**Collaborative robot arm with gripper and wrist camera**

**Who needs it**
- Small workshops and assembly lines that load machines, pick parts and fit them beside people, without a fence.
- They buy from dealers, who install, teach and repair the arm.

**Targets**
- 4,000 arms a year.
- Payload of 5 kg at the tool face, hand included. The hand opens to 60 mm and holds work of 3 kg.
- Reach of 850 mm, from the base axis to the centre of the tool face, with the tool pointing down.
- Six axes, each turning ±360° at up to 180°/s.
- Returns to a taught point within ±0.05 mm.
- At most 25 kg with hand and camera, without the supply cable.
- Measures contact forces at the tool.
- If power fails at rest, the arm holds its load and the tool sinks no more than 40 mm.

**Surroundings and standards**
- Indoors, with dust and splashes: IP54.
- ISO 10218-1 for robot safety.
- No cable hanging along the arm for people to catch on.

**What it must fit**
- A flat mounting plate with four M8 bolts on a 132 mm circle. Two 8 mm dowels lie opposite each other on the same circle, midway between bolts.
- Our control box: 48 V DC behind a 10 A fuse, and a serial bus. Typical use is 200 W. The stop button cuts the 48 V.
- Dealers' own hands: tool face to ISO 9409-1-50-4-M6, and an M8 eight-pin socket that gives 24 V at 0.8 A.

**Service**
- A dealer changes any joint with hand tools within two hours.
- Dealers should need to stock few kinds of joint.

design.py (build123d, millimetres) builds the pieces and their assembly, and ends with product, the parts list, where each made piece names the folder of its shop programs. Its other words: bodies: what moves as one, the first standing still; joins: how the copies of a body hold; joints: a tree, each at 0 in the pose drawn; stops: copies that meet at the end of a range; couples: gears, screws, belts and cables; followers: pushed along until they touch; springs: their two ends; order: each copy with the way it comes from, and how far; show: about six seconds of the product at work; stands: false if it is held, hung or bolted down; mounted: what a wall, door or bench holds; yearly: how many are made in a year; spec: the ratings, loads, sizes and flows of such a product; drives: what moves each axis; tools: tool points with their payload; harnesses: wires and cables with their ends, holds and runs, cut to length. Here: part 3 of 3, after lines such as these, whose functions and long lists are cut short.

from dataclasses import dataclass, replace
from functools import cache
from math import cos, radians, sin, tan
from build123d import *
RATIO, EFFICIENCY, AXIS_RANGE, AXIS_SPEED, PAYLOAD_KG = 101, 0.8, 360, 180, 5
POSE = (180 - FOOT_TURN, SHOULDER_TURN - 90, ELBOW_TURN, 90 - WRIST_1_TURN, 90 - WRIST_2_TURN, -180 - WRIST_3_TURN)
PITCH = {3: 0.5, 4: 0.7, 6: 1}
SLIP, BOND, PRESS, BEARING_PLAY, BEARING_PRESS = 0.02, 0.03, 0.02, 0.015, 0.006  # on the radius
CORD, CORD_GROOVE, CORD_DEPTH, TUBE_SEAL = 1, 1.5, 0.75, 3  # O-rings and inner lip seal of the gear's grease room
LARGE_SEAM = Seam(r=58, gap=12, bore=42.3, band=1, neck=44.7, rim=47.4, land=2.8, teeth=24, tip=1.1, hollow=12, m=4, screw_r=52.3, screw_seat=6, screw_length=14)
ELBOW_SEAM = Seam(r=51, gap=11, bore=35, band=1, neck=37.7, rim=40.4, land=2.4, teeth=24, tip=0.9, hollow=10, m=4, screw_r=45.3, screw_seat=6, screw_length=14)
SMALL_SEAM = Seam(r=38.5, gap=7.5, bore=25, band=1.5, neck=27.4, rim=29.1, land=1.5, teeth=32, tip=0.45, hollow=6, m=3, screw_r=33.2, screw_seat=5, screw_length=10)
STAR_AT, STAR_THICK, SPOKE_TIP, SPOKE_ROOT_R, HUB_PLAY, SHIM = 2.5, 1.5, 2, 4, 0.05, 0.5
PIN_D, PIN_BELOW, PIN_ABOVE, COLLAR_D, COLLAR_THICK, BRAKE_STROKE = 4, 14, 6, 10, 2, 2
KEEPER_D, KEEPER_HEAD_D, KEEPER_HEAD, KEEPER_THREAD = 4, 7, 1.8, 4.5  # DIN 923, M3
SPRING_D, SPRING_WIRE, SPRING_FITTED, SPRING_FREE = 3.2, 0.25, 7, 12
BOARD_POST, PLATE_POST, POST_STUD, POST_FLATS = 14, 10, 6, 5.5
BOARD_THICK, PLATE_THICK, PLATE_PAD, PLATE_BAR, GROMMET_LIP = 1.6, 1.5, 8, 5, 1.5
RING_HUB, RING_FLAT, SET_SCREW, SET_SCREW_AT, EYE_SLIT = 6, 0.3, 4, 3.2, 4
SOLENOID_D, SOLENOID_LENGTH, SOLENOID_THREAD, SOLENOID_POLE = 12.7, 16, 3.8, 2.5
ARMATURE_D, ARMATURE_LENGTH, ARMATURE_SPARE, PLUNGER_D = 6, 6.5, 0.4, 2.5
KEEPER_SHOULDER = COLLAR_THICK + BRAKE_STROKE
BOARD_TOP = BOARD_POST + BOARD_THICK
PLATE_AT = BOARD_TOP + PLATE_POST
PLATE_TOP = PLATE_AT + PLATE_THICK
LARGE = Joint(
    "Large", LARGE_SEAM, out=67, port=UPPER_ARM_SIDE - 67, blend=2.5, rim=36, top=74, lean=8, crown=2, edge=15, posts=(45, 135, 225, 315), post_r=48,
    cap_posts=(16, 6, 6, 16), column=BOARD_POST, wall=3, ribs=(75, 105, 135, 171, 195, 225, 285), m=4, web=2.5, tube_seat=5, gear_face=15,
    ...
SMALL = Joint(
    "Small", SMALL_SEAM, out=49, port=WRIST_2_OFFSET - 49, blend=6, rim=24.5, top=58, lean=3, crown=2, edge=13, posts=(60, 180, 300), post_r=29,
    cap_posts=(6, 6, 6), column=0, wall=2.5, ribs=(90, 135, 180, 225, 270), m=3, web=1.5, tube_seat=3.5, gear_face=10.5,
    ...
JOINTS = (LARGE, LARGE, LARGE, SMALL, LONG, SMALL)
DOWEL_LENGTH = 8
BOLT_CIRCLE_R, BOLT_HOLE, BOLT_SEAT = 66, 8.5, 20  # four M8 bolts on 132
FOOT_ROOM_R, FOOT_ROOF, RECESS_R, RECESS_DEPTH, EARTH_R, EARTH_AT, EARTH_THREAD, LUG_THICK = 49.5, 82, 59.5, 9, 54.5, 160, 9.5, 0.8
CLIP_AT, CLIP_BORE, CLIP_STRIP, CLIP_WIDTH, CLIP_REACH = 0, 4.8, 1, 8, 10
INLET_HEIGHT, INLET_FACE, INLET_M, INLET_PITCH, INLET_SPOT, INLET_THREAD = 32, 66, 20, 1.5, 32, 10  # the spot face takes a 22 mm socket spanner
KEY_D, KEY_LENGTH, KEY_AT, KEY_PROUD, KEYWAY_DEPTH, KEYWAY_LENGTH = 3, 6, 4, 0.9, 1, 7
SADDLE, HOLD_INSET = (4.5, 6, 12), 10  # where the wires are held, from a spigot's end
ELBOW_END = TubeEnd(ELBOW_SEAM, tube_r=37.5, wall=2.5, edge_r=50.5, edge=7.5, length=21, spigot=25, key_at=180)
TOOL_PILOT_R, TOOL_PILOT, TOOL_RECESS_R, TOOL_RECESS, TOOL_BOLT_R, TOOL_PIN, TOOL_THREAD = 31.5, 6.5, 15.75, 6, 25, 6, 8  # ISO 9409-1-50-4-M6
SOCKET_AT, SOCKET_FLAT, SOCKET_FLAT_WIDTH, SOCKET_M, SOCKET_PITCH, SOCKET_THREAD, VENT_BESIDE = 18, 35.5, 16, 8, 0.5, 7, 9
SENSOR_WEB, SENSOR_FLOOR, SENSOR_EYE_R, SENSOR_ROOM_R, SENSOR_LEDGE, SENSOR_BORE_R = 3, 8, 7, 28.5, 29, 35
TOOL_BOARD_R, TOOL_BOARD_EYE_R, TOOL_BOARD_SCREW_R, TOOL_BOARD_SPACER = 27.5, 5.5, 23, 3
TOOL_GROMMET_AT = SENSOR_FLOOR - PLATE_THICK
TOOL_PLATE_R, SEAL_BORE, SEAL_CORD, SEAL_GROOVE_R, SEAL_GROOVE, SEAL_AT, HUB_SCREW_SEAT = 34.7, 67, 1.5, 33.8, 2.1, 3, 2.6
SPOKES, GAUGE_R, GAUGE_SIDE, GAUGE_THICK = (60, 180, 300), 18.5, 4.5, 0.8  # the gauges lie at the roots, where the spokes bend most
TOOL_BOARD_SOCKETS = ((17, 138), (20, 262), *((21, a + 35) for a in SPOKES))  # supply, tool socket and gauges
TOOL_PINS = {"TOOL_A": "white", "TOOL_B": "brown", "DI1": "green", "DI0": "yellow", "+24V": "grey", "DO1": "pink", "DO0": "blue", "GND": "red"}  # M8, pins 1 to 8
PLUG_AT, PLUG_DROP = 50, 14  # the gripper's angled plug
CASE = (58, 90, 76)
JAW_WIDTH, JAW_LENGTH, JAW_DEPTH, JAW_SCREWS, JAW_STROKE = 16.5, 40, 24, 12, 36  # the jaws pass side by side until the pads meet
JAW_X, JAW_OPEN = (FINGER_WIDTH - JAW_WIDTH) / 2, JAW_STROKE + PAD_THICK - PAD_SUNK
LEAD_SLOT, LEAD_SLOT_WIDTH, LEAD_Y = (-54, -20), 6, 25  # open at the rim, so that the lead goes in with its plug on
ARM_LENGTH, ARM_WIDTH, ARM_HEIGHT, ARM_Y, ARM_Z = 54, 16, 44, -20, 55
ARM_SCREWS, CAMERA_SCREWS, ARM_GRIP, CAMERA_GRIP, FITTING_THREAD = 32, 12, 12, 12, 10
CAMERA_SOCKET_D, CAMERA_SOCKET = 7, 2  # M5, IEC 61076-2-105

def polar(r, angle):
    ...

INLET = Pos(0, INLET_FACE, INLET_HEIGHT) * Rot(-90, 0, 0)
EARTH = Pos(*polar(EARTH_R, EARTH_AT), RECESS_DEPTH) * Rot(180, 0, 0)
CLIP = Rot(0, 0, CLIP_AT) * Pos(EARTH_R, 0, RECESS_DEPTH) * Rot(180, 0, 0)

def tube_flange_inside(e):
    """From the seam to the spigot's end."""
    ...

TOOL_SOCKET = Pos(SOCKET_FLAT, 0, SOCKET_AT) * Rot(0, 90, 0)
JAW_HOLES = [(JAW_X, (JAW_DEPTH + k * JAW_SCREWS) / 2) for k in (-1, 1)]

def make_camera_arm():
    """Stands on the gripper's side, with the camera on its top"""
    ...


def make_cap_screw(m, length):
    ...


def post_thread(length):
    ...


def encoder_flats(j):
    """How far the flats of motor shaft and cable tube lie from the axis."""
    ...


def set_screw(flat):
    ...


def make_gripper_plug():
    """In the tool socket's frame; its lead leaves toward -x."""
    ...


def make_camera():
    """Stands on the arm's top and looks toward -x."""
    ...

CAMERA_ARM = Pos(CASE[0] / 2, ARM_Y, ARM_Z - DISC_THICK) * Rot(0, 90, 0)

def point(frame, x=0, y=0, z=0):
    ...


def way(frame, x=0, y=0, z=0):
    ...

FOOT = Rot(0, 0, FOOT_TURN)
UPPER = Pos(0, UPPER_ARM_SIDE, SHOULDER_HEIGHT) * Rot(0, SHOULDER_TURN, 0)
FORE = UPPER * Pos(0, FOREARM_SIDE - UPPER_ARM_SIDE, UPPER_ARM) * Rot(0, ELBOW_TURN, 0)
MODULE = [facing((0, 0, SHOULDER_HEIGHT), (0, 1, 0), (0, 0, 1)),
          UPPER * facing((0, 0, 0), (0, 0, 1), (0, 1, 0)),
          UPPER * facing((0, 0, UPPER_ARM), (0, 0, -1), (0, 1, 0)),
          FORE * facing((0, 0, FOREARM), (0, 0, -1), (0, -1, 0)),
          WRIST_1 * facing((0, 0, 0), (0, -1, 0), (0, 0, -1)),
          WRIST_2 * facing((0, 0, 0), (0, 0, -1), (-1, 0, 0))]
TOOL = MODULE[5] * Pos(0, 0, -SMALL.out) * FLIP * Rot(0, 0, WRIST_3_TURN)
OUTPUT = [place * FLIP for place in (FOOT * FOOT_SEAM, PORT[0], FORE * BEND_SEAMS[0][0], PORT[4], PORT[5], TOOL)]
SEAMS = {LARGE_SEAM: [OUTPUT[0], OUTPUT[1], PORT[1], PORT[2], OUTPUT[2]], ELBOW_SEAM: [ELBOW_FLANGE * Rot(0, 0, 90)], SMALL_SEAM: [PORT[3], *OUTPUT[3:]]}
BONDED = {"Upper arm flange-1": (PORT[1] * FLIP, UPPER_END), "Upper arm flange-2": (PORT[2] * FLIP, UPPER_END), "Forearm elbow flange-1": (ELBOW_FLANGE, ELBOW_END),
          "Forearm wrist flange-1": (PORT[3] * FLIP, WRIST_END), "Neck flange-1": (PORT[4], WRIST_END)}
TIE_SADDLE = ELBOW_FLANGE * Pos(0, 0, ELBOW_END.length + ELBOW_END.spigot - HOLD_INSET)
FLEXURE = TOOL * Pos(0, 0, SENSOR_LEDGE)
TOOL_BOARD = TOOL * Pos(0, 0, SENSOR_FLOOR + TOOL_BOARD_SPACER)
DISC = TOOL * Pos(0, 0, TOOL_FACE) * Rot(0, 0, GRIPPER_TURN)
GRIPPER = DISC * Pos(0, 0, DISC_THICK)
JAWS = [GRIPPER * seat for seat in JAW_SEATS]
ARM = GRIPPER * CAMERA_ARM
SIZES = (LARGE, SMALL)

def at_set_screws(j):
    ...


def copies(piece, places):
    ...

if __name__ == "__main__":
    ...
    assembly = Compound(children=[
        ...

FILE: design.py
        TOOL * TOOL_SOCKET * make_gripper_plug(),  # Gripper plug-1
        ARM * make_camera_arm(),  # Camera arm-1
        *copies(make_cap_screw(4, 20), [ARM * Pos(x * ARM_SCREWS / 2, 0, ARM_GRIP) for x in (-1, 1)]),  # Camera arm screw
        ARM * Pos(0, 0, ARM_LENGTH) * make_camera(),  # Camera-1
        *copies(make_cap_screw(4, 20), [ARM * Pos(x * CAMERA_SCREWS / 2, 0, ARM_LENGTH + CAMERA_GRIP) for x in (-1, 1)]),  # Camera screw
    ])


# ================================================================ the parts list
GREY, BLUE, BRIGHT, RED, BLACK = "#4a4b4d paint", "#66abcd plastic", "aluminium", "#ee1111 paint", "#141414 paint"
ALU, HARD_ALU, DIE_CAST, POURED = "aluminium 6061-T6", "aluminium 7075-T6", "aluminium A380", "aluminium A356"
AXES = ("base", "shoulder", "elbow", "wrist 1", "wrist 2", "wrist 3")
LINKS = ("foot", "shoulder link", "upper arm", "forearm", "wrist 1 link", "wrist 2 link", "tool")
HOUSING_LINK, OUTPUT_LINK = (1, 2, 2, 3, 4, 5), (0, 1, 3, 4, 5, 6)
HOUSINGS = ("Large housing-1", "Large housing-2", "Large housing-3", "Small housing-1", "Long-neck housing-1", "Small housing-2")
SEAM_NAMES = {LARGE_SEAM: "Large", ELBOW_SEAM: "Elbow", SMALL_SEAM: "Small"}
pieces = {}


def made(name, material, finish):
    pieces[name] = {"folder": name.lower().replace(" ", "_").replace("-", "_"), "material": material, "finish": finish}


def bought(name, sold_as, material=None, finish=None, grams=None, **more):
    pieces[name] = {"bought": sold_as, **({"material": material, "finish": finish, "grams": grams} if material else {}), **more}


def thread(d, start, end, male=False, pitch=None):
    return {"male": male, "d": d, "pitch": pitch or PITCH[d], "from": list(start), "to": list(end)}


def post(name, length):
    bought(name, f"brass hexagon post M3, {length} long, with a {POST_STUD} mm stud", "brass", "brass", round(0.22 * length, 1),
           threads=[thread(3, (0, 0, 0), (0, 0, -POST_STUD), male=True), thread(3, (0, 0, length), (0, 0, length - post_thread(length)))])


for name in ("Large housing", "Small housing", "Long-neck housing"):
    made(name, DIE_CAST, GREY)
for name in ("Foot", "Elbow bend"):
    made(name, POURED, GREY)
for name in ("Upper arm tube", "Forearm tube"):
    made(name, "aluminium 6063-T6", BRIGHT)
for name in ("Upper arm flange", "Forearm elbow flange", "Forearm wrist flange", "Sensor housing"):
    made(name, ALU, BRIGHT)
for name in ("Force sensor flexure", "Tool flange"):
    made(name, HARD_ALU, BRIGHT)
made("Neck flange", ALU, GREY)
made("Brake pin", "bolt steel 23MnB4", "blackened steel")
made("Brake spring", "stainless steel 304", "stainless steel")
made("Tool board", "FR4", "green")
made("Gripper disc", ALU, BLACK)
made("Finger", ALU, RED)
made("Finger pad", "rubber NBR", "#d81414 rubber")
made("Thermal pad", "silicone", "grey rubber")  # ceramic-filled gap filler, 6 W/(m K)
made("Camera arm", ALU, BLACK)
for s, size in SEAM_NAMES.items():
    made(f"{size} clamp half", ALU, BRIGHT)
    made(f"{size} band", "rubber EPDM", "#0c0c0c rubber")
    bought(f"{size} clamp screw", f"ISO4762 M{s.m}x{s.screw_length}")

GRAMS = {"Large": dict(outer=540, inner=270, spline=215, hat=125, cam=150, seal=10, stator=395, rotor=148, ring=22, preload=1.4, friction=3.2, shim=1.8, shaft=11, tube=1.7),
         "Small": dict(outer=205, inner=68, spline=45, hat=48, cam=30, seal=4, stator=113, rotor=49, ring=13, preload=0.4, friction=0.7, shim=0.8, shaft=3.5, tube=0.5)}
for j in SIZES:
    size, grams = j.name, GRAMS[j.name]
    made(f"{size} cap", "PP", BLUE)
    made(f"{size} cap gasket", "foam", "black rubber")
    made(f"{size} slide ring", "PTFE", "#c4c6c8 plastic")
    made(f"{size} output flange", HARD_ALU, BRIGHT)
    made(f"{size} back plate", ALU, BRIGHT)
    made(f"{size} motor shaft", "alloy steel 42CrMo4", "bright steel")
    made(f"{size} cable tube", "alloy steel 42CrMo4", "bright steel")
    made(f"{size} brake hub", "sintered bronze", "bronze")
    made(f"{size} brake star", "alloy steel 42CrMo4", "blackened steel")
    made(f"{size} drive board", "FR4", "green")
    made(f"{size} top plate", "aluminium 5052-H32", BRIGHT)
    gear = f"strain wave reducer, high-torque hat type with crossed roller bearing and inner O-rings, size {j.gear_size}, 200 and 202 teeth, {j.gear_torque} N m mean"
    bought(f"{size} output bearing outer ring", gear, "bearing steel", "bright steel", grams["outer"])
    bought(f"{size} output bearing inner ring", gear, "bearing steel", "bright steel", grams["inner"])
    bought(f"{size} output seal", gear, "rubber NBR", "black rubber", grams["seal"])
    bought(f"{size} flexspline", gear, "alloy steel", "grey steel", grams["hat"])
    bought(f"{size} wave generator", gear, "bearing steel", "bright steel", grams["cam"])
    bought(f"{size} circular spline", gear, "ductile iron", "grey steel", grams["spline"], threads=[thread(j.m, (*p, 0), (*p, j.spline_length - 1)) for p in j.flange_holes])
    motor = f"frameless servo motor {2 * j.stator_r:g} x {j.stack}, bore {2 * j.rotor_r:g}, 48 V, 3100 rpm, {j.motor_torque} N m, {j.torque_constant} N m/A"
    bought(f"{size} stator", motor, "laminated silicon steel and copper", "copper", grams["stator"])
    bought(f"{size} rotor", motor, "steel ring with neodymium magnets", "nickel", grams["rotor"])
    for part in ("inner", "outer"):  # sealed on both sides, with clearance to spare for the pressed seat and the warm rotor
        bought(f"{size} shaft bearing {part} ring", "ball bearing {}-2RS C3, {} x {} x {}".format(j.bearing, *j.bearing_sizes), "bearing steel", "bright steel", grams["shaft"])
    bought(f"{size} shaft seal", "radial lip seal {} x {} x {}".format(*j.seal_sizes), "rubber NBR", "black rubber", grams["seal"] / 3)
    bought(f"{size} tube seal", f"radial lip seal {2 * j.tube_r:g} x {2 * j.tube_bearing_r:g} x {TUBE_SEAL}", "rubber NBR", "black rubber", grams["tube"])
    for part in ("inner", "outer"):
        bought(f"{size} tube bearing {part} ring", "ball bearing {}, {} x {} x {}".format(j.tube_bearing, *j.tube_bearing_sizes), "bearing steel", "bright steel", grams["tube"])
    for part, bore in zip(("flange", "back plate"), j.cords):
        bought(f"{size} {part} O-ring", f"ORING {bore}x{CORD}")
    # The shim is picked from 0.1 to 1 mm, until the star slips at 1.9 to 2.4 N m in a large joint and at 0.32 to 0.42 N m in a small one
    bought(f"{size} brake shim", f"shim ring DIN 988 {2 * j.journal:g} x {2 * j.hub_r:g} x {SHIM}", "steel", "bright steel", grams["shim"])
    bought(f"{size} preload spring", f"wave spring washer for bearing {j.bearing}, {j.bearing_spring[1]} N", "spring steel", "bright steel", grams["preload"], flexible=True)
    bought(f"{size} friction spring", f"wave spring washer for {2 * j.journal:g} mm shaft, with an inner tab, {j.clutch[1]} N", "spring steel", "bright steel", grams["friction"], flexible=True)
    bought(f"{size} circlip", f"shaft circlip DIN 471 {2 * j.journal:g} x {j.clip[0]}", "spring steel", "blackened steel", round(j.journal / 7, 1), flexible=True)
    encoder = f"magnetic encoder ring {2 * j.encoder_r}, two axial tracks, absolute"
    for part, bore, flat in zip(("motor", "output"), (j.journal, j.ring_seat + SLIP), encoder_flats(j)):
        bought(f"{size} {part} encoder ring", f"{encoder}, tapped hub, bore {2 * bore:g}", "steel", "black", grams["ring"],
               threads=[thread(3, point(set_screw(flat), z=0.3), point(set_screw(flat), z=-SET_SCREW))])
    bought(f"{size} gear screw", f"ISO4762 M{j.m}x{j.gear_screw_length}")
    bought(f"{size} flange screw", f"ISO4762 M{j.m}x{j.flange_screw_length}")
    bought(f"{size} flange dowel", f"ISO2338 {j.dowel}x{DOWEL_LENGTH}")
    bought(f"{size} grommet", f"slit rubber grommet for a {2 * j.eye_r:g} mm hole", "rubber EPDM", "black rubber", j.eye_r / 10)
    post(f"{size} cap post", min(j.cap_posts))
post("Long cap post", max(LARGE.cap_posts))
post("Board post", BOARD_POST)
post("Plate post", PLATE_POST)
SOLENOID = "tubular push solenoid 12.7 x 16, 96 ohm, stroke 2.8: 2.5 N at full stroke on a 48 V pulse, holds 1.8 N on 12 V 1.5 W"
GRIPPER_UNIT = "electric parallel gripper with servo motor and self-locking rack gearbox, 24 V 0.6 A, stroke 72, 100 N a jaw, RS-485, hand release"
bought("Brake solenoid", SOLENOID, "steel and copper", "zinc steel", 12, threads=[thread(3, (0, 0, 0), (0, 0, -SOLENOID_THREAD))])
bought("Brake solenoid plunger", SOLENOID, "steel", "bright steel", 1.7)
bought("Brake pin keeper", f"shoulder screw DIN 923 M3 x {KEEPER_SHOULDER}", "steel", "zinc steel", 1.1, threads=[thread(3, (0, 0, 0), (0, 0, -KEEPER_THREAD), True)])
for name in ("Motor", "Output"):
    bought(f"{name} encoder reader", "magnetic encoder read head chip 5 x 5, 3.3 V, SPI", "epoxy", "black plastic", 0.1)
bought("Base socket", "M23 panel socket, 6 pins, 60 V 20 A, IP67, M20 x 1.5 thread, with potted leads", "brass", "nickel", 45,
       threads=[thread(INLET_M, (0, 0, 0), (0, 0, -INLET_THREAD), True, INLET_PITCH)])
bought("Cable clip", f"nylon P-clip for {CLIP_BORE} mm cable", "PA6", "black plastic", 0.4)
bought("Tie saddle", "nylon cable tie mount for tubes, 12 x 6", "PA6", "black plastic", 0.3)
bought("Tool socket", "M8 panel socket, 8 pins, 30 V 1.5 A, IP67, with potted leads", "brass", "nickel", 5,
       threads=[thread(SOCKET_M, (0, 0, 0), (0, 0, -SOCKET_THREAD), True, SOCKET_PITCH), thread(SOCKET_M, (0, 0, 2), (0, 0, 9), True, 1)])  # IEC 61076-2-104
bought("Gripper plug", "M8 angled plug, 8 pins, 30 V 1.5 A, IP67", "brass and PA6", "#c8c8c8 plastic", 5,
       threads=[thread(SOCKET_M, (0, 0, 3), (0, 0, 9), pitch=1)])
bought("Strain gauge", "silicon strain gauge sensor, two matched full bridges, 1000 ohm", "polyimide", "#c9822b plastic", 0.05)
bought("Tool board spacer", f"nylon spacer sleeve 3.2 x 6 x {TOOL_BOARD_SPACER}", "PA6", "white plastic", 0.07)
bought("Tool flange seal", f"ORING {SEAL_BORE}x{SEAL_CORD}")
bought("Gripper case", GRIPPER_UNIT, "aluminium", RED, 560,
       threads=[thread(4, point(CAMERA_ARM, x * ARM_SCREWS / 2), point(CAMERA_ARM, x * ARM_SCREWS / 2, 0, -FITTING_THREAD)) for x in (-1, 1)])
bought("Gripper jaw", GRIPPER_UNIT, "aluminium with a steel rack", RED, 75, threads=[thread(4, (x, 0, z), (x, -FITTING_THREAD, z)) for x, z in JAW_HOLES])
bought("Camera", "depth camera sensor with its own processor, 24 V 4 W, RS-485", "aluminium", "#1c1c1c paint", 190)
for name, sold_as in {"Earth screw": "ISO4762 M4x8", "Cable clip screw": "ISO4762 M4x10", "Encoder set screw": "ISO4026 M3x4",
                      "Solenoid screw": "ISO7380 M3x5", "Cap screw": "ISO7380 M3x6", "Vent screw": "ISO7380 M3x4",
                      "Tool board screw": "ISO7380 M3x8", "Flexure screw": "ISO4762 M3x10", "Tool flange screw": "ISO4762 M4x10", "Disc screw": "ISO4762 M6x16",
                      "Gripper screw": "ISO4762 M4x25", "Finger screw": "ISO4762 M4x12", "Camera arm screw": "ISO4762 M4x20", "Camera screw": "ISO4762 M4x20",
                      "Clocking pin": f"ISO2338 {KEY_D}x{KEY_LENGTH}", "Sensor dowel": "ISO2338 3x8", "Tool dowel": "ISO2338 6x12", "Gripper dowel": "ISO2338 4x8"}.items():
    bought(name, sold_as)
for name in ("Cap screw", "Vent screw"):
    pieces[name]["finish"] = "stainless steel"


# ================================================================ bodies, joints and order of assembly
def numbered(name, count, group=0):
    return [f"{name}-{group * count + n + 1}" for n in range(count)]


def all_of(k, name, count=1):
    """The copies of a piece in joint k."""
    if name in pieces:
        return numbered(name, count, k)
    return numbered(f"{JOINTS[k].name} {name}", count, k % 3)


def on_posts(k, name):
    """The copies in joint k of a piece that stands at each of its posts."""
    before = sum(len(j.posts) for j in JOINTS[:k])
    return [f"{name}-{before + n + 1}" for n in range(len(JOINTS[k].posts))]


def cap_posts(k):
    return all_of(k, "cap post", 2) + all_of(k, "Long cap post", 2) if JOINTS[k] is LARGE else all_of(k, "cap post", 3)


def one(k, name):
    return all_of(k, name)[0]


def put(what, frame=None, x=0, y=0, z=0):
    """A step of the order: the copies come from that far away in the frame."""
    step, travel = {"put": [what] if isinstance(what, str) else what}, abs(x + y + z)
    return step if frame is None else {**step, "from": way(frame, x / travel, y / travel, z / travel), "travel": travel}


def aside(name, *steps):
    return {"group": name, "steps": list(steps)}


bodies = {link: [] for link in LINKS}
joins, joints, inner_joints, couples, followers, drives, brakes, stops, springs, modules = [], [], [], [], [], [], [], [], [], []

for k, (axis, j, place, housing) in enumerate(zip(AXES, JOINTS, MODULE, HOUSINGS)):
    link, shaft, flange, board = LINKS[HOUSING_LINK[k]], one(k, "motor shaft"), one(k, "output flange"), one(k, "drive board")
    inner, outer = all_of(k, "shaft bearing inner ring", 2), all_of(k, "shaft bearing outer ring", 2)
    gear_screws, flange_screws = all_of(k, "gear screw", j.gear_screws), all_of(k, "flange screw", j.flange_screws)
    board_posts = [] if j.column else numbered("Board post", len(j.posts), k % 3)
    pin, plunger, solenoid = one(k, "Brake pin"), one(k, "Brake solenoid plunger"), one(k, "Brake solenoid")
    keeper, set_screws, heat_pads = one(k, "Brake pin keeper"), all_of(k, "Encoder set screw", 2), all_of(k, "Thermal pad") if j.ledge else []
    tube_bearing = [one(k, f"tube bearing {part} ring") for part in ("inner", "outer")]
    bodies[link] += [housing, board, outer[1], solenoid, keeper, *heat_pads, *gear_screws,
                     *(one(k, n) for n in ("cap", "cap gasket", "slide ring", "output bearing outer ring", "output seal", "flexspline", "back plate", "shaft seal", "stator",
                                           "back plate O-ring", "top plate", "grommet", "Brake spring", "Solenoid screw", "Motor encoder reader", "Output encoder reader")),
                     *(c for n in ("Plate post", "Cap screw") for c in on_posts(k, n)), *board_posts, *cap_posts(k)]
    bodies[LINKS[OUTPUT_LINK[k]]] += [flange, outer[0], tube_bearing[0], set_screws[1], *flange_screws,
                                      *(one(k, n) for n in ("circular spline", "output bearing inner ring", "flange dowel", "preload spring", "cable tube", "output encoder ring",
                                                            "flange O-ring"))]
    bodies[f"{axis} rotor"] = [shaft, *inner, tube_bearing[1], set_screws[0],
                               *(one(k, n) for n in ("rotor", "wave generator", "tube seal", "brake hub", "friction spring", "brake shim", "circlip", "motor encoder ring"))]
    bodies[f"{axis} brake star"] = [one(k, "brake star")]
    bodies[f"{axis} brake pin"], bodies[f"{axis} plunger"] = [pin], [plunger]
    joins += [[one(k, "stator"), housing, "glue"], [one(k, "rotor"), shaft, "glue"], [one(k, "wave generator"), shaft, "press"],
              [inner[0], shaft, "press"], [inner[1], shaft, "press"],  # the preload spring outweighs the gear's thrust, and keeps the rear bearing on its shoulder
              [tube_bearing[1], shaft, "press"], [one(k, "tube seal"), shaft, "press"],  # the tube goes through its seal behind a fitting cone
              [one(k, "shaft seal"), one(k, "back plate"), "press"], [one(k, "slide ring"), housing, "press"], [one(k, "flange dowel"), flange, "press"],
              [one(k, "cable tube"), flange, "press"], *([pad, housing, "glue"] for pad in heat_pads),
              [one(k, "Motor encoder reader"), board, "solder"], [one(k, "Output encoder reader"), board, "solder"]]
    sense = 1 if OUTPUT_LINK[k] > HOUSING_LINK[k] else -1  # base and shoulder turn their housings about a still output
    joints.append({"name": axis, "type": "hinge", "on": LINKS[k], "moves": LINKS[k + 1], "at": point(place), "axis": way(place, z=1),
                   "range": [-AXIS_RANGE - POSE[k], AXIS_RANGE - POSE[k]]})  # the controller's limits; the program must keep the links from meeting
    inner_joints += [{"name": f"{axis} rotor", "type": "hinge", "on": link, "moves": f"{axis} rotor", "at": point(place), "axis": way(place, z=1)},
                     {"name": f"{axis} slip clutch", "type": "hinge", "on": f"{axis} rotor", "moves": f"{axis} brake star", "at": point(place, z=j.deck + STAR_AT),
                      "axis": way(place, z=1), "holds_by": [one(k, "friction spring"), one(k, "brake star")]},
                     *({"name": f"{axis} {name}", "type": "slide", "on": link, "moves": f"{axis} {body}", "at": point(place, *j.pin_hole, j.deck + z), "axis": way(place, z=1),
                        "range": [0, BRAKE_STROKE + spare]} for name, body, z, spare in (("brake", "plunger", BOARD_POST, ARMATURE_SPARE), ("brake pin", "brake pin", 0, 0)))]
    followers.append({"joint": f"{axis} brake pin", "between": [pin, plunger], "toward": 1})
    couples.append({"follows": f"{axis} rotor", "drive": axis, "ratio": sense * RATIO, "between": [one(k, "wave generator"), one(k, "circular spline" if sense > 0 else "flexspline")], "unit": True})
    drives.append({"joint": axis, "by": [one(k, "stator"), one(k, "rotor")], "rated": j.rated, "peak": j.peak, "speed": AXIS_SPEED, "brake": True})
    # Drawn released, as on a running arm: the solenoid holds the pin down; without current the spring lifts its collar between the spokes.
    # The solenoid gets 48 V for 50 ms to pull in against 0.4 N of spring, and then a quarter of it, pulsed, to hold 0.7 N.
    brakes.append({"joint": f"{axis} brake", "by": [solenoid, plunger], "rated": 1.8, "peak": 2.5, "speed": 100})
    stops += [{"joint": f"{axis} brake", "at": 0, "between": [plunger, pin]}, {"joint": f"{axis} brake", "at": BRAKE_STROKE + ARMATURE_SPARE, "between": [plunger, solenoid]},
              {"joint": f"{axis} brake pin", "at": 0, "between": [pin, housing]}, {"joint": f"{axis} brake pin", "at": BRAKE_STROKE, "between": [pin, keeper]}]
    springs.append({"copy": one(k, "Brake spring"), "from": [link, point(place, *j.pin_hole, j.deck - PIN_BELOW - SPRING_FITTED)],
                    "to": [f"{axis} brake pin", point(place, *j.pin_hole, j.deck - PIN_BELOW)]})
    gear_unit = [one(k, n) for n in ("wave generator", "flexspline", "circular spline", "output bearing outer ring", "output bearing inner ring", "output seal")]
    modules.append([
        aside(f"{axis} back plate", put(one(k, "back plate")), put([one(k, "shaft seal"), one(k, "back plate O-ring")], place, z=-10)),
        aside(f"{axis} flange", put(flange), put([one(k, n) for n in ("cable tube", "flange dowel", "preload spring", "flange O-ring")], place, z=20)),
        aside(f"{axis} gear", put(shaft), put(one(k, "tube seal"), place, z=-10), put(tube_bearing, place, z=10),
              put(one(k, "rotor"), place, z=50), put([inner[1], outer[1]], place, z=30), put(f"@{axis} back plate", place, z=-55),
              put(gear_unit, place, z=-50), put([inner[0], outer[0]], place, z=-15), put(f"@{axis} flange", place, z=-110), put(flange_screws, place, z=-30)),
        aside(f"{axis} board", put(board), put(one(k, "Motor encoder reader"), place, z=-5), put(one(k, "Output encoder reader"), place, z=5)),
        aside(f"{axis} plate", put(one(k, "top plate")), put(one(k, "grommet"), place, z=10),
              put([solenoid, plunger], place, z=-10), put(one(k, "Solenoid screw"), place, z=10)),
        aside(f"{axis} module", put(housing), *([put("@Neck flange-1 with pin", place, x=30)] if j.bonded else []),
              put(one(k, "stator"), place, z=-80), put(f"@{axis} gear", place, z=-110), put(gear_screws, place, z=-70),
              put(one(k, "slide ring"), place, z=-20),
              *(put(one(k, n), place, z=50) for n in ("brake hub", "brake star", "friction spring", "brake shim", "circlip", "motor encoder ring")),
              put(set_screws[0], place * at_set_screws(j)[0], z=10), *(put(c, place, z=60) for c in (one(k, "Brake spring"), pin, keeper)),
              *(put(c, place, z=55) for c in board_posts + heat_pads), put(f"@{axis} board", place, z=40), put(one(k, "output encoder ring"), place, z=35),
              put(set_screws[1], place * at_set_screws(j)[1], z=10), put(on_posts(k, "Plate post"), place, z=40), put(f"@{axis} plate", place, z=45), put(cap_posts(k), place, z=30))])
CLOCKING_PINS = dict(zip(BONDED, numbered("Clocking pin", len(BONDED))))
order = [aside(f"{name} with pin", put(name), put(CLOCKING_PINS[name], place * e.key, z=-10)) for name, (place, e) in BONDED.items()]
order += [step for steps in modules for step in steps]


def close_seam(s, n, link, *rims):
    """Clamps seam n of that size over its two rims, and covers it with its band."""
    size, place = SEAM_NAMES[s], SEAMS[s][n]
    halves, screws, band = numbered(f"{size} clamp half", 2, n), numbered(f"{size} clamp screw", 2, n), f"{size} band-{n + 1}"
    bodies[link] += [*halves, *screws, band]
    joins.extend([half, rim, "clamp"] for half in halves for rim in rims)
    return [put(halves[0], place, y=s.r + 5), put(halves[1], place, y=-s.r - 5), put(screws[0], place, y=50), put(screws[1], place, y=-50),
            {"put": [band], "in_place": "opened"}]  # a closed ring that waits on the barrel beside the seam and is slid over the clamp


GAUGES, SENSOR_DOWELS, GRIPPER_DOWELS = numbered("Strain gauge", 3), numbered("Sensor dowel", 2), numbered("Gripper dowel", 2)
order += [
    aside("upper arm tube", put("Upper arm tube-1"), put("@Upper arm flange-1 with pin", UPPER, z=-35), put("@Upper arm flange-2 with pin", UPPER, z=35)),
    aside("forearm tube", put("Forearm tube-1"), put("@Forearm elbow flange-1 with pin", FORE, z=-35), put("Tie saddle-1", FORE, z=-50),
          put("@Forearm wrist flange-1 with pin", FORE, z=35)),
    aside("flexure", put("Force sensor flexure-1"), put(GAUGES, TOOL, z=-5), put(SENSOR_DOWELS[1], TOOL, z=10)),
    aside("tool flange", put("Tool flange-1"), put("Tool flange seal-1", TOOL, z=-10)),
    put("Foot-1"), put("Base socket-1", FOOT, y=30), put("Cable clip-1", FOOT, z=-25), put(["Earth screw-1", "Cable clip screw-1"], FOOT, z=-25),
    put("@base module", OUTPUT[0], z=20), *close_seam(LARGE_SEAM, 0, "foot", "Foot-1", one(0, "output flange")),
    put("@shoulder module", OUTPUT[1], z=20), *close_seam(LARGE_SEAM, 1, "shoulder link", HOUSINGS[0], one(1, "output flange")),
    put("@upper arm tube", UPPER, z=20), *close_seam(LARGE_SEAM, 2, "upper arm", HOUSINGS[1], "Upper arm flange-1"),
    put("@elbow module", UPPER, z=20), *close_seam(LARGE_SEAM, 3, "upper arm", HOUSINGS[2], "Upper arm flange-2"),
    put("Elbow bend-1", OUTPUT[2], z=-20), *close_seam(LARGE_SEAM, 4, "forearm", "Elbow bend-1", one(2, "output flange")),
    put("@forearm tube", FORE, z=20), *close_seam(ELBOW_SEAM, 0, "forearm", "Elbow bend-1", "Forearm elbow flange-1"),
    put("@wrist 1 module", FORE, z=20), *close_seam(SMALL_SEAM, 0, "forearm", HOUSINGS[3], "Forearm wrist flange-1"),
    put("@wrist 2 module", OUTPUT[3], z=-20), *close_seam(SMALL_SEAM, 1, "wrist 1 link", "Neck flange-1", one(3, "output flange")),
    put("@wrist 3 module", OUTPUT[4], z=-20), *close_seam(SMALL_SEAM, 2, "wrist 2 link", HOUSINGS[5], one(4, "output flange")),
    put("Sensor housing-1", TOOL, z=20), *close_seam(SMALL_SEAM, 3, "tool", "Sensor housing-1", one(5, "output flange"))]
tool_steps = [
    put(["Tool socket-1", "Vent screw-1"], TOOL, x=20), put(["Small grommet-4", *numbered("Tool board spacer", 3)], TOOL, z=45), put("Tool board-1", TOOL, z=45),
    put(numbered("Tool board screw", 3), TOOL, z=45), put(SENSOR_DOWELS[0], TOOL, z=25), put("@flexure", TOOL, z=25), put(numbered("Flexure screw", 6), TOOL, z=25),
    put("@tool flange", TOOL, z=20), put(numbered("Tool flange screw", 6), TOOL, z=25)]
gripper_steps = [
    put("Tool dowel-1", DISC, z=15), put("Gripper disc-1", DISC, z=15), put([*numbered("Disc screw", 4), *GRIPPER_DOWELS], DISC, z=30),
    put(["Gripper case-1", *numbered("Gripper jaw", 2)], DISC, z=15), put(numbered("Gripper screw", 4), DISC, z=95), put("Gripper plug-1", TOOL, x=15),
    put("Camera arm-1", ARM, z=15), put(numbered("Camera arm screw", 2), ARM, z=70), put("Camera-1", ARM, z=15), put(numbered("Camera screw", 2), ARM, z=50)]
order += tool_steps
for k, place in enumerate(MODULE):
    order += [put(one(k, "cap gasket"), place, z=65), put(one(k, "cap"), place, z=65), put(on_posts(k, "Cap screw"), place, z=25)]
order += gripper_steps
bodies["foot"] += ["Foot-1", "Base socket-1", "Earth screw-1", "Cable clip-1", "Cable clip screw-1"]
bodies["upper arm"] += ["Upper arm tube-1", *numbered("Upper arm flange", 2)]
bodies["forearm"] += ["Elbow bend-1", "Forearm elbow flange-1", "Tie saddle-1", "Forearm tube-1", "Forearm wrist flange-1"]
bodies["wrist 1 link"] += ["Neck flange-1"]
for name, pin in CLOCKING_PINS.items():
    next(body for body in bodies.values() if name in body).append(pin)
    joins.append([pin, name, "press"])
bodies["tool"] += ["Sensor housing-1", "Force sensor flexure-1", *GAUGES, SENSOR_DOWELS[1], "Tool flange-1", "Tool flange seal-1",
                   *(c for step in tool_steps + gripper_steps for c in step["put"] if not c.startswith(("@", "Gripper jaw")))]
joins += [["Upper arm flange-1", "Upper arm tube-1", "glue"], ["Upper arm flange-2", "Upper arm tube-1", "glue"],
          ["Forearm elbow flange-1", "Forearm tube-1", "glue"], ["Forearm wrist flange-1", "Forearm tube-1", "glue"], ["Neck flange-1", HOUSINGS[4], "glue"],
          ["Tie saddle-1", "Forearm elbow flange-1", "glue"], *([gauge, "Force sensor flexure-1", "glue"] for gauge in GAUGES), [SENSOR_DOWELS[0], "Sensor housing-1", "press"],
          [SENSOR_DOWELS[1], "Force sensor flexure-1", "press"], ["Tool dowel-1", "Tool flange-1", "press"],
          *([dowel, "Gripper disc-1", "press"] for dowel in GRIPPER_DOWELS)]  # m6 dowels in reamed holes, both drawn at the nominal size
for n, jaw in enumerate(JAWS):
    name, finger, pad, screws = f"finger {n + 1}", f"Finger-{n + 1}", f"Finger pad-{n + 1}", numbered("Finger screw", 2, n)
    bodies[name] = [f"Gripper jaw-{n + 1}", finger, pad, *screws]
    joins.append([pad, finger, "glue"])
    joints.append({"name": name, "type": "slide", "on": "tool", "moves": name, "at": point(jaw, JAW_X), "axis": way(jaw, y=-1), "range": [0, JAW_STROKE]})
    order += [aside(f"padded {name}", put(finger), put(pad, jaw, y=-10)), put(f"@padded {name}", jaw, y=20), put(screws, jaw, y=25)]
    drives.append({"joint": name, "by": ["Gripper case-1", f"Gripper jaw-{n + 1}"], "rated": 100, "peak": 100, "speed": 100})  # the gearbox locks, so the full grip lasts

# ================================================================ wiring
# 48 V, 4 A usually and 10 A at most: from the control box through the base socket, and on from board to board beside the RS-485 pair.
#   The box's 10 A fuse guards the AWG16 wires up to the elbow. From there a 3 A fuse at J5 guards the wires to the wrists and the tool.
#   On each board a 1 A fuse guards the converters and the brake lead, and a TVS array each RS-485 pair.
# The stop button, at the control box, opens its contactors and ends its heartbeat on the pair. Each of a joint's two processors then shuts
#   its own switch in the brake's lead, and the second one also the gate drivers' supply, even while the turning motors keep the 48 V up.
# 12 V 0.3 A (gate drivers) and 3.3 V 0.25 A (processors, encoders): converters on each drive board.
# 24 V 1 A (tool socket, current-limited) and 3.3 V 0.1 A (processor, gauges): two converters on the tool board, each fed from the 48 V.
# Each motor: the 100 V bridge of its drive board, J3, its motor lead; 10 A, and 11.6 A for seconds, in a large joint; 1.2 A and 2.5 A in a small one.
# Each brake: two low-side switches in series on its drive board, J4, its brake lead; 0.5 A to pull in, then 0.13 A.
# Both encoder readers of a joint are soldered to that board; the first processor reads the motor's, the second the output's.
# Strain gauges: the tool board's converters, J3 to J5, the gauge leads. Gripper: J2, tool socket, gripper lead.
# Camera: its lead, from the gripper. It finds the work by itself and sends only places, no images.
# The wires are fine-stranded, in PTFE, with a long lay. They are tied with each axis at the controller's zero, so they twist alike both ways.
BUS = {"+48V": "red", "GND": "black", "A": "white", "B": "blue"}
MOTOR_WIRES, BRAKE_WIRES = {"U": "yellow", "V": "green", "W": "blue"}, {"+48F": "red", "BRAKE": "black"}
FREE = {"Large": dict(tube=55, port=45, motor=81, brake=27), "Small": dict(tube=32, port=23, motor=58, brake=23)}  # lengths behind the four plugs
MOTOR_LEADS = {"Large": "AWG16 PTFE flex", "Small": "AWG22 PTFE"}


def gauge_wires(n):
    return {"+2V5": "red", f"S{n}AP": "green", f"S{n}AN": "white", f"S{n}BP": "yellow", f"S{n}BN": "blue", "GND": "black"}


def spot(k, r, angle, above_deck):
    return point(MODULE[k], *polar(r, angle), JOINTS[k].deck + above_deck)


def socket(k, number, **more):
    return {"board": one(k, "drive board"), "ref": f"J{number}", **more}


def tube_side(k, number=1):
    """Plug, hold and run of the wires that leave joint k through its hollow shaft."""
    j = JOINTS[k]
    tie = {"by": one(k, "grommet"), "at": spot(k, 0, 0, PLATE_AT + PLATE_THICK / 2), "along": way(MODULE[k], z=1)}
    return (socket(k, number, fitted_in_place=True, keyed="the tied wires reach only their own socket"), tie,
            [FREE[j.name]["tube"], spot(k, j.socket_r / 2 + 1, j.sockets[number - 1], PLATE_TOP + 0.8 * j.socket_r - 7)], [point(MODULE[k]), point(OUTPUT[k])])


def port_side(k):
    """Likewise through its port."""
    j = JOINTS[k]
    turn = 1 if j.wires_at > 0 else -1
    tie = {"tie": one(k, "top plate"), "at": spot(k, j.socket_r - 1, j.arm_at, PLATE_TOP + j.bundle_r + 0.2), "along": way(MODULE[k], x=1)}
    return (socket(k, 2, keyed="the tied wires reach only their own socket"), tie,
            [FREE[j.name]["port"], spot(k, j.socket_r, j.sockets[1] - 14 * turn, PLATE_TOP + 0.8 * j.socket_r - 10)],
            [spot(k, j.board_r - 5, j.wires_at + 8 * turn, PLATE_AT), spot(k, j.board_r - 2, j.wires_at, BOARD_POST),
             spot(k, j.board_r, j.wires_at * 0.7, -3), point(MODULE[k], j.r + 5)])


def bus_wires(power, pair, amps):
    return [[net, f"a.{n}", f"b.{n}", f"{power if n < 3 else pair} PTFE flex {colour}", amps if n < 3 else 0.05] for n, (net, colour) in enumerate(BUS.items(), 1)]


def twisted(*via):
    return {"via": list(via), "cover": "twisted"}


def link_wires(name, after, first, second, length, wires):
    (a, tie_a, over_a, out_a), (b, tie_b, over_b, out_b) = first, second
    return {"name": name, "after": after, "ends": {"a": a, "b": b}, "holds": {"ta": tie_a, "tb": tie_b},
            "runs": [["a", *over_a, "ta"], twisted("ta", length, *out_a, *out_b[::-1], "tb"), ["tb", *over_b, "b"]], "wires": wires}


def lead(name, after, a, b, run, colours, size, amps):
    return {"name": name, "after": after, "ends": {"a": a, "b": b}, "runs": [{"via": ["a", *run, "b"], "dressed": True}],
            "wires": [[net, f"a.{n}", f"b.{n}", f"{size} {colour}", amps] for n, (net, colour) in enumerate(colours.items(), 1)]}


def socket_rear(name, frame, length, r, pins):
    return {"on": name, "by": "lead", "at": point(frame, z=-length), "out": way(frame, z=-1),
            "pins": {str(n + 1): point(frame, *polar(r, 360 / pins * n), -length) for n in range(pins)}}


def base_wires():
    plug, tie, over, out = tube_side(0)
    lug = {"on": "Foot-1", "by": "ring M4", "at": point(FOOT * EARTH), "out": way(FOOT, *polar(-1, EARTH_AT)), "row": way(FOOT, z=-1)}
    clip = {"by": "Cable clip-1", "at": point(FOOT * CLIP, -CLIP_REACH, 0, CLIP_STRIP - CLIP_BORE / 2), "along": way(FOOT * CLIP, y=1)}
    return {"name": "Base wires", "after": "@base module", "holds": {"clip": clip, "tb": tie},
            "ends": {"a": socket_rear("Base socket-1", FOOT * INLET, INLET_THREAD, 5, 6), "b": plug, "pe": lug},
            "runs": [twisted("a", 90, "clip", 265, point(FOOT, 20, -30, INLET_HEIGHT + 5), point(FOOT, 0, -5, FOOT_ROOF - 10), *out[::-1], "tb"),
                     ["tb", *over, "b"], ["a", 85, point(FOOT, -15, 20, INLET_HEIGHT - 10), "pe"]],
            "wires": [*bus_wires("AWG16", "AWG22", 10), ["PE", "a.5", "pe.1", "AWG16 PTFE flex green-yellow"]]}


def tape(flange, link, bundle_r):
    """A hold in a bonded flange's spigot, across from its clocking pin."""
    place, e = BONDED[flange]
    bore, end = tube_flange_inside(e)[-1]
    return {"by": "tape", "on": flange, "at": point(place, *polar(bundle_r + 0.3 - bore, e.key_at), end - HOLD_INSET), "along": way(link, z=1)}


def upper_arm_wires():
    """Sleeved along the tube, and taped into the flange at each end."""
    (a, tie_a, over_a, out_a), (b, tie_b, over_b, out_b) = port_side(1), port_side(2)
    tapes = {f"f{n}": tape(f"Upper arm flange-{n}", UPPER, LARGE.bundle_r) for n in (1, 2)}
    first, last = {"after": "@upper arm tube"}, {"after": "@elbow module"}
    return {"name": "Upper arm wires", "after": "@Upper arm flange-2 with pin", "ends": {"a": a | first, "b": b | last}, "holds": {"ta": tie_a | first, "tb": tie_b | last, **tapes},
            "runs": [["a", *over_a, "ta"], twisted("ta", 137, *out_a[:-1], "f1"), {"via": ["f1", 212, "f2"], "cover": "braid"},
                     twisted("f2", 137, *out_b[-2::-1], "tb"), ["tb", *over_b, "b"]],
            "wires": bus_wires("AWG16", "AWG22", 5)}


def forearm_wires():
    """Likewise, from the elbow's fused socket; a tie takes the elbow's twist."""
    (a, tie_a, over_a, out_a), (b, tie_b, over_b, out_b) = tube_side(2, 5), port_side(3)
    over_saddle = tube_flange_inside(ELBOW_END)[-1][0] - SADDLE[0] - SMALL.bundle_r - 0.3
    in_tube = {"f1": {"tie": "Tie saddle-1", "at": point(TIE_SADDLE, over_saddle), "along": way(FORE, z=1)}, "f2": tape("Forearm wrist flange-1", FORE, SMALL.bundle_r)}
    first, last = {"after": "@forearm tube"}, {"after": "@wrist 1 module"}
    return {"name": "Forearm wires", "after": "@Forearm wrist flange-1 with pin", "ends": {"a": a | first, "b": b | last}, "holds": {"ta": tie_a | first, "tb": tie_b | last, **in_tube},
            "runs": [["a", *over_a, "ta"], twisted("ta", 285, *out_a, point(FORE, 5, 18, 20), "f1"), {"via": ["f1", 222, "f2"], "cover": "braid"},
                     twisted("f2", 110, *out_b[::-1], "tb"), ["tb", *over_b, "b"]],
            "wires": [[net.replace("+48V", "+48W>+48V"), *rest] for net, *rest in bus_wires("AWG20", "AWG22", 2.5)]}


def tool_wires():
    (plug, tie, over, out), (r, angle) = tube_side(5), TOOL_BOARD_SOCKETS[0]
    grommet = {"by": "Small grommet-4", "at": point(TOOL, z=TOOL_GROMMET_AT + PLATE_THICK / 2), "along": way(TOOL, z=1)}
    return {"name": "Tool wires", "after": "Tool board screw-1", "ends": {"a": plug, "b": {"board": "Tool board-1", "ref": "J1"}}, "holds": {"ta": tie, "tb": grommet},
            "runs": [["a", *over, "ta"], twisted("ta", 103, *out, "tb"), ["tb", 34, point(TOOL_BOARD, z=6), point(TOOL_BOARD, *polar(r / 2, angle), 16), "b"]],
            "wires": bus_wires("AWG24", "AWG26", 0.6)}


harnesses = [
    base_wires(),
    link_wires("Shoulder wires", "@shoulder module", port_side(0), tube_side(1), 204, bus_wires("AWG16", "AWG22", 8)),
    upper_arm_wires(),
    forearm_wires(),
    link_wires("Wrist 1 wires", "@wrist 2 module", tube_side(3), port_side(4), 193, bus_wires("AWG22", "AWG26", 2)),
    link_wires("Wrist 2 wires", "@wrist 3 module", tube_side(4), port_side(5), 164, bus_wires("AWG22", "AWG26", 1.3)),
    tool_wires(),
    lead("Tool socket lead", "Tool board screw-1", socket_rear("Tool socket-1", TOOL * TOOL_SOCKET, SOCKET_THREAD, 2, 8),
         {"board": "Tool board-1", "ref": "J2", "fitted_in_place": True}, [45, point(TOOL, 16, -2, SOCKET_AT + 2), point(TOOL, 2, -15, SENSOR_LEDGE - 5)], TOOL_PINS, "AWG28 PTFE", 0.8)]
for k, (axis, j, place) in enumerate(zip(AXES, JOINTS, MODULE)):
    edge, coil = 0.15 * j.winding, place * Rot(0, 0, j.lead_at)
    winding = {"on": one(k, "stator"), "by": "lead", "at": point(coil, j.stator_r - j.stack_rim - edge, 0, j.stack_top + j.winding - edge),
               "out": way(coil, 0.8, 0, 0.6), "row": way(coil, y=1), "pitch": 2}
    rise = [spot(k, j.star_r + 6, j.lead_at, -1), spot(k, j.board_r - 2.5, j.lead_at, BOARD_TOP),
            spot(k, j.socket_r + 4, (j.lead_at + 2 * j.sockets[2]) / 3, PLATE_TOP + 0.8 * j.socket_r - 9)]
    harnesses.append(lead(f"{axis.capitalize()} motor lead", f"@{axis} plate", winding, socket(k, 3, fitted_in_place=True), [FREE[j.name]["motor"], *rise], MOTOR_WIRES, MOTOR_LEADS[j.name], j.amps))
    side, coil = 1 if j.sockets[3] > j.pin_at else -1, place * Rot(0, 0, j.pin_at) * Pos(j.pin_r, 0, j.deck + PLATE_AT - 4)
    out = polar(1, 120 * side)
    winding = {"on": one(k, "Brake solenoid"), "by": "lead", "at": point(coil, *polar(SOLENOID_D / 2, 120 * side)), "out": way(coil, *out, 1), "row": way(coil, -out[1], out[0]), "pitch": 1.2}
    harnesses.append(lead(f"{axis.capitalize()} brake lead", f"@{axis} plate", winding, socket(k, 4),
                          [FREE[j.name]["brake"], spot(k, j.socket_r + 6, j.sockets[3], PLATE_TOP + 6)], BRAKE_WIRES, "AWG28 PTFE", 0.13))
for n, (gauge, spoke, (r, angle)) in enumerate(zip(GAUGES, SPOKES, TOOL_BOARD_SOCKETS[2:]), 1):
    pads = FLEXURE * Rot(0, 0, spoke) * Pos(GAUGE_R, 0, -GAUGE_THICK)
    harnesses.append(lead(f"Gauge lead {n}", SENSOR_DOWELS[0], {"on": gauge, "by": "lead", "at": point(pads), "out": way(pads, z=-1), "row": way(pads, x=1), "pitch": 0.8},
                          {"board": "Tool board-1", "ref": f"J{n + 2}", "keyed": "each lead reaches only its own socket"},
                          [42, point(FLEXURE, *polar(r + 3, spoke - 20), -5), point(FLEXURE, *polar(r + 3, spoke - 15), -10), point(FLEXURE, *polar(r + 2, angle - 15), -6)],
                          gauge_wires(n), "AWG32 PTFE", 0.01))
HAND_CORES = [[net, str(n), str(n), colour, 0.05 if net.startswith("TOOL") else 0.8] for n, (net, colour) in enumerate(TOOL_PINS.items(), 1) if not net.startswith("D")]
CAMERA_LEAD = ARM * Pos(0, -ARM_WIDTH, 0)
harnesses += [
    {"name": "Gripper lead", "after": "Gripper plug-1", "runs": [["a", 43, "b"]],
     "ends": {"a": {"on": "Tool socket-1", "drawn": "Gripper plug-1", "by": "M8 8", "at": point(TOOL, PLUG_AT, 0, SOCKET_AT + PLUG_DROP), "out": way(TOOL, z=1)},
              "b": {"on": "Gripper case-1", "by": "lead", "at": point(GRIPPER, 4 - CASE[0] / 2, LEAD_Y), "out": way(GRIPPER, z=-1)}},
     "cables": [{"kind": "4x0.14 cable", "d": 3.5, "from": "a", "to": "b", "cores": HAND_CORES}]},
    {"name": "Camera lead", "after": "Camera-1", "runs": [["a", 30, "b"]],
     "ends": {"a": {"on": "Gripper case-1", "by": "M5 4", "at": point(CAMERA_LEAD, z=CAMERA_SOCKET), "out": way(ARM, z=1), "row": way(ARM, x=1)},
              "b": {"on": "Camera-1", "by": "lead", "at": point(CAMERA_LEAD, 6, 0, ARM_LENGTH), "out": way(ARM, z=-1)}},
     "cables": [{"kind": "4x0.14 cable", "d": 3.5, "from": "a", "to": "b", "cores": [[net, str(n), str(n), colour, 0.2] for n, (net, _, _, colour, _) in enumerate(HAND_CORES, 1)]}]}]

ARM_GRAMS, ARM_CABLE_GRAMS, HAND_GRAMS = 20600, 1300, 1650
product = {
    "name": "Six-axis collaborative robot arm, 5 kg, with gripper",
    "yearly": 4000,
    "pieces": pieces,
    "bodies": bodies,
    "joins": joins,
    "joints": joints + inner_joints,
    "couples": couples,
    "followers": followers,
    "drives": drives + brakes,
    "stops": stops,
    "springs": springs,
    "harnesses": harnesses,
    "order": order,
    "tools": [{"on": "Tool flange-1", "at": point(DISC), "payload_kg": PAYLOAD_KG}],  # the hand counts toward it, which leaves 3.3 kg of work
    "stands": False,
    "mounted": ["Foot-1"],  # by four M8 bolts, on a flat plate that also closes its underside
    "show": [
        {"move": {"shoulder": 18, "elbow": 30, "wrist 1": 32, "wrist 2": -12, "wrist 3": 30}, "seconds": 1.2},
        {"move": {"finger 1": JAW_STROKE, "finger 2": JAW_STROKE}, "seconds": 0.4},
        {"move": {"shoulder": -10, "elbow": 10, "wrist 1": -16}, "seconds": 0.8},
        {"move": {"base": -110, "wrist 2": 25, "wrist 3": -150}, "seconds": 1.3},
        {"move": {"shoulder": 18, "elbow": 30, "wrist 1": 32, "wrist 2": -12}, "seconds": 0.9},
        {"move": {"finger 1": 0, "finger 2": 0}, "seconds": 0.4},
        {"move": {axis: 0 for axis in AXES}, "seconds": 1.5}],
    "spec": {"grams": ARM_GRAMS - ARM_CABLE_GRAMS + HAND_GRAMS, "volts": 48, "watts": 200, "ip": 54,
             "mates": [["Foot-1", f"PCD {2 * BOLT_CIRCLE_R}"], ["Tool flange-1", f"PCD {2 * TOOL_BOLT_R}"]],
             "loads": [{"on": "Tool flange-1", "newtons": 10 * PAYLOAD_KG, "way": [0, 0, -1], "at": point(DISC)}]},
}
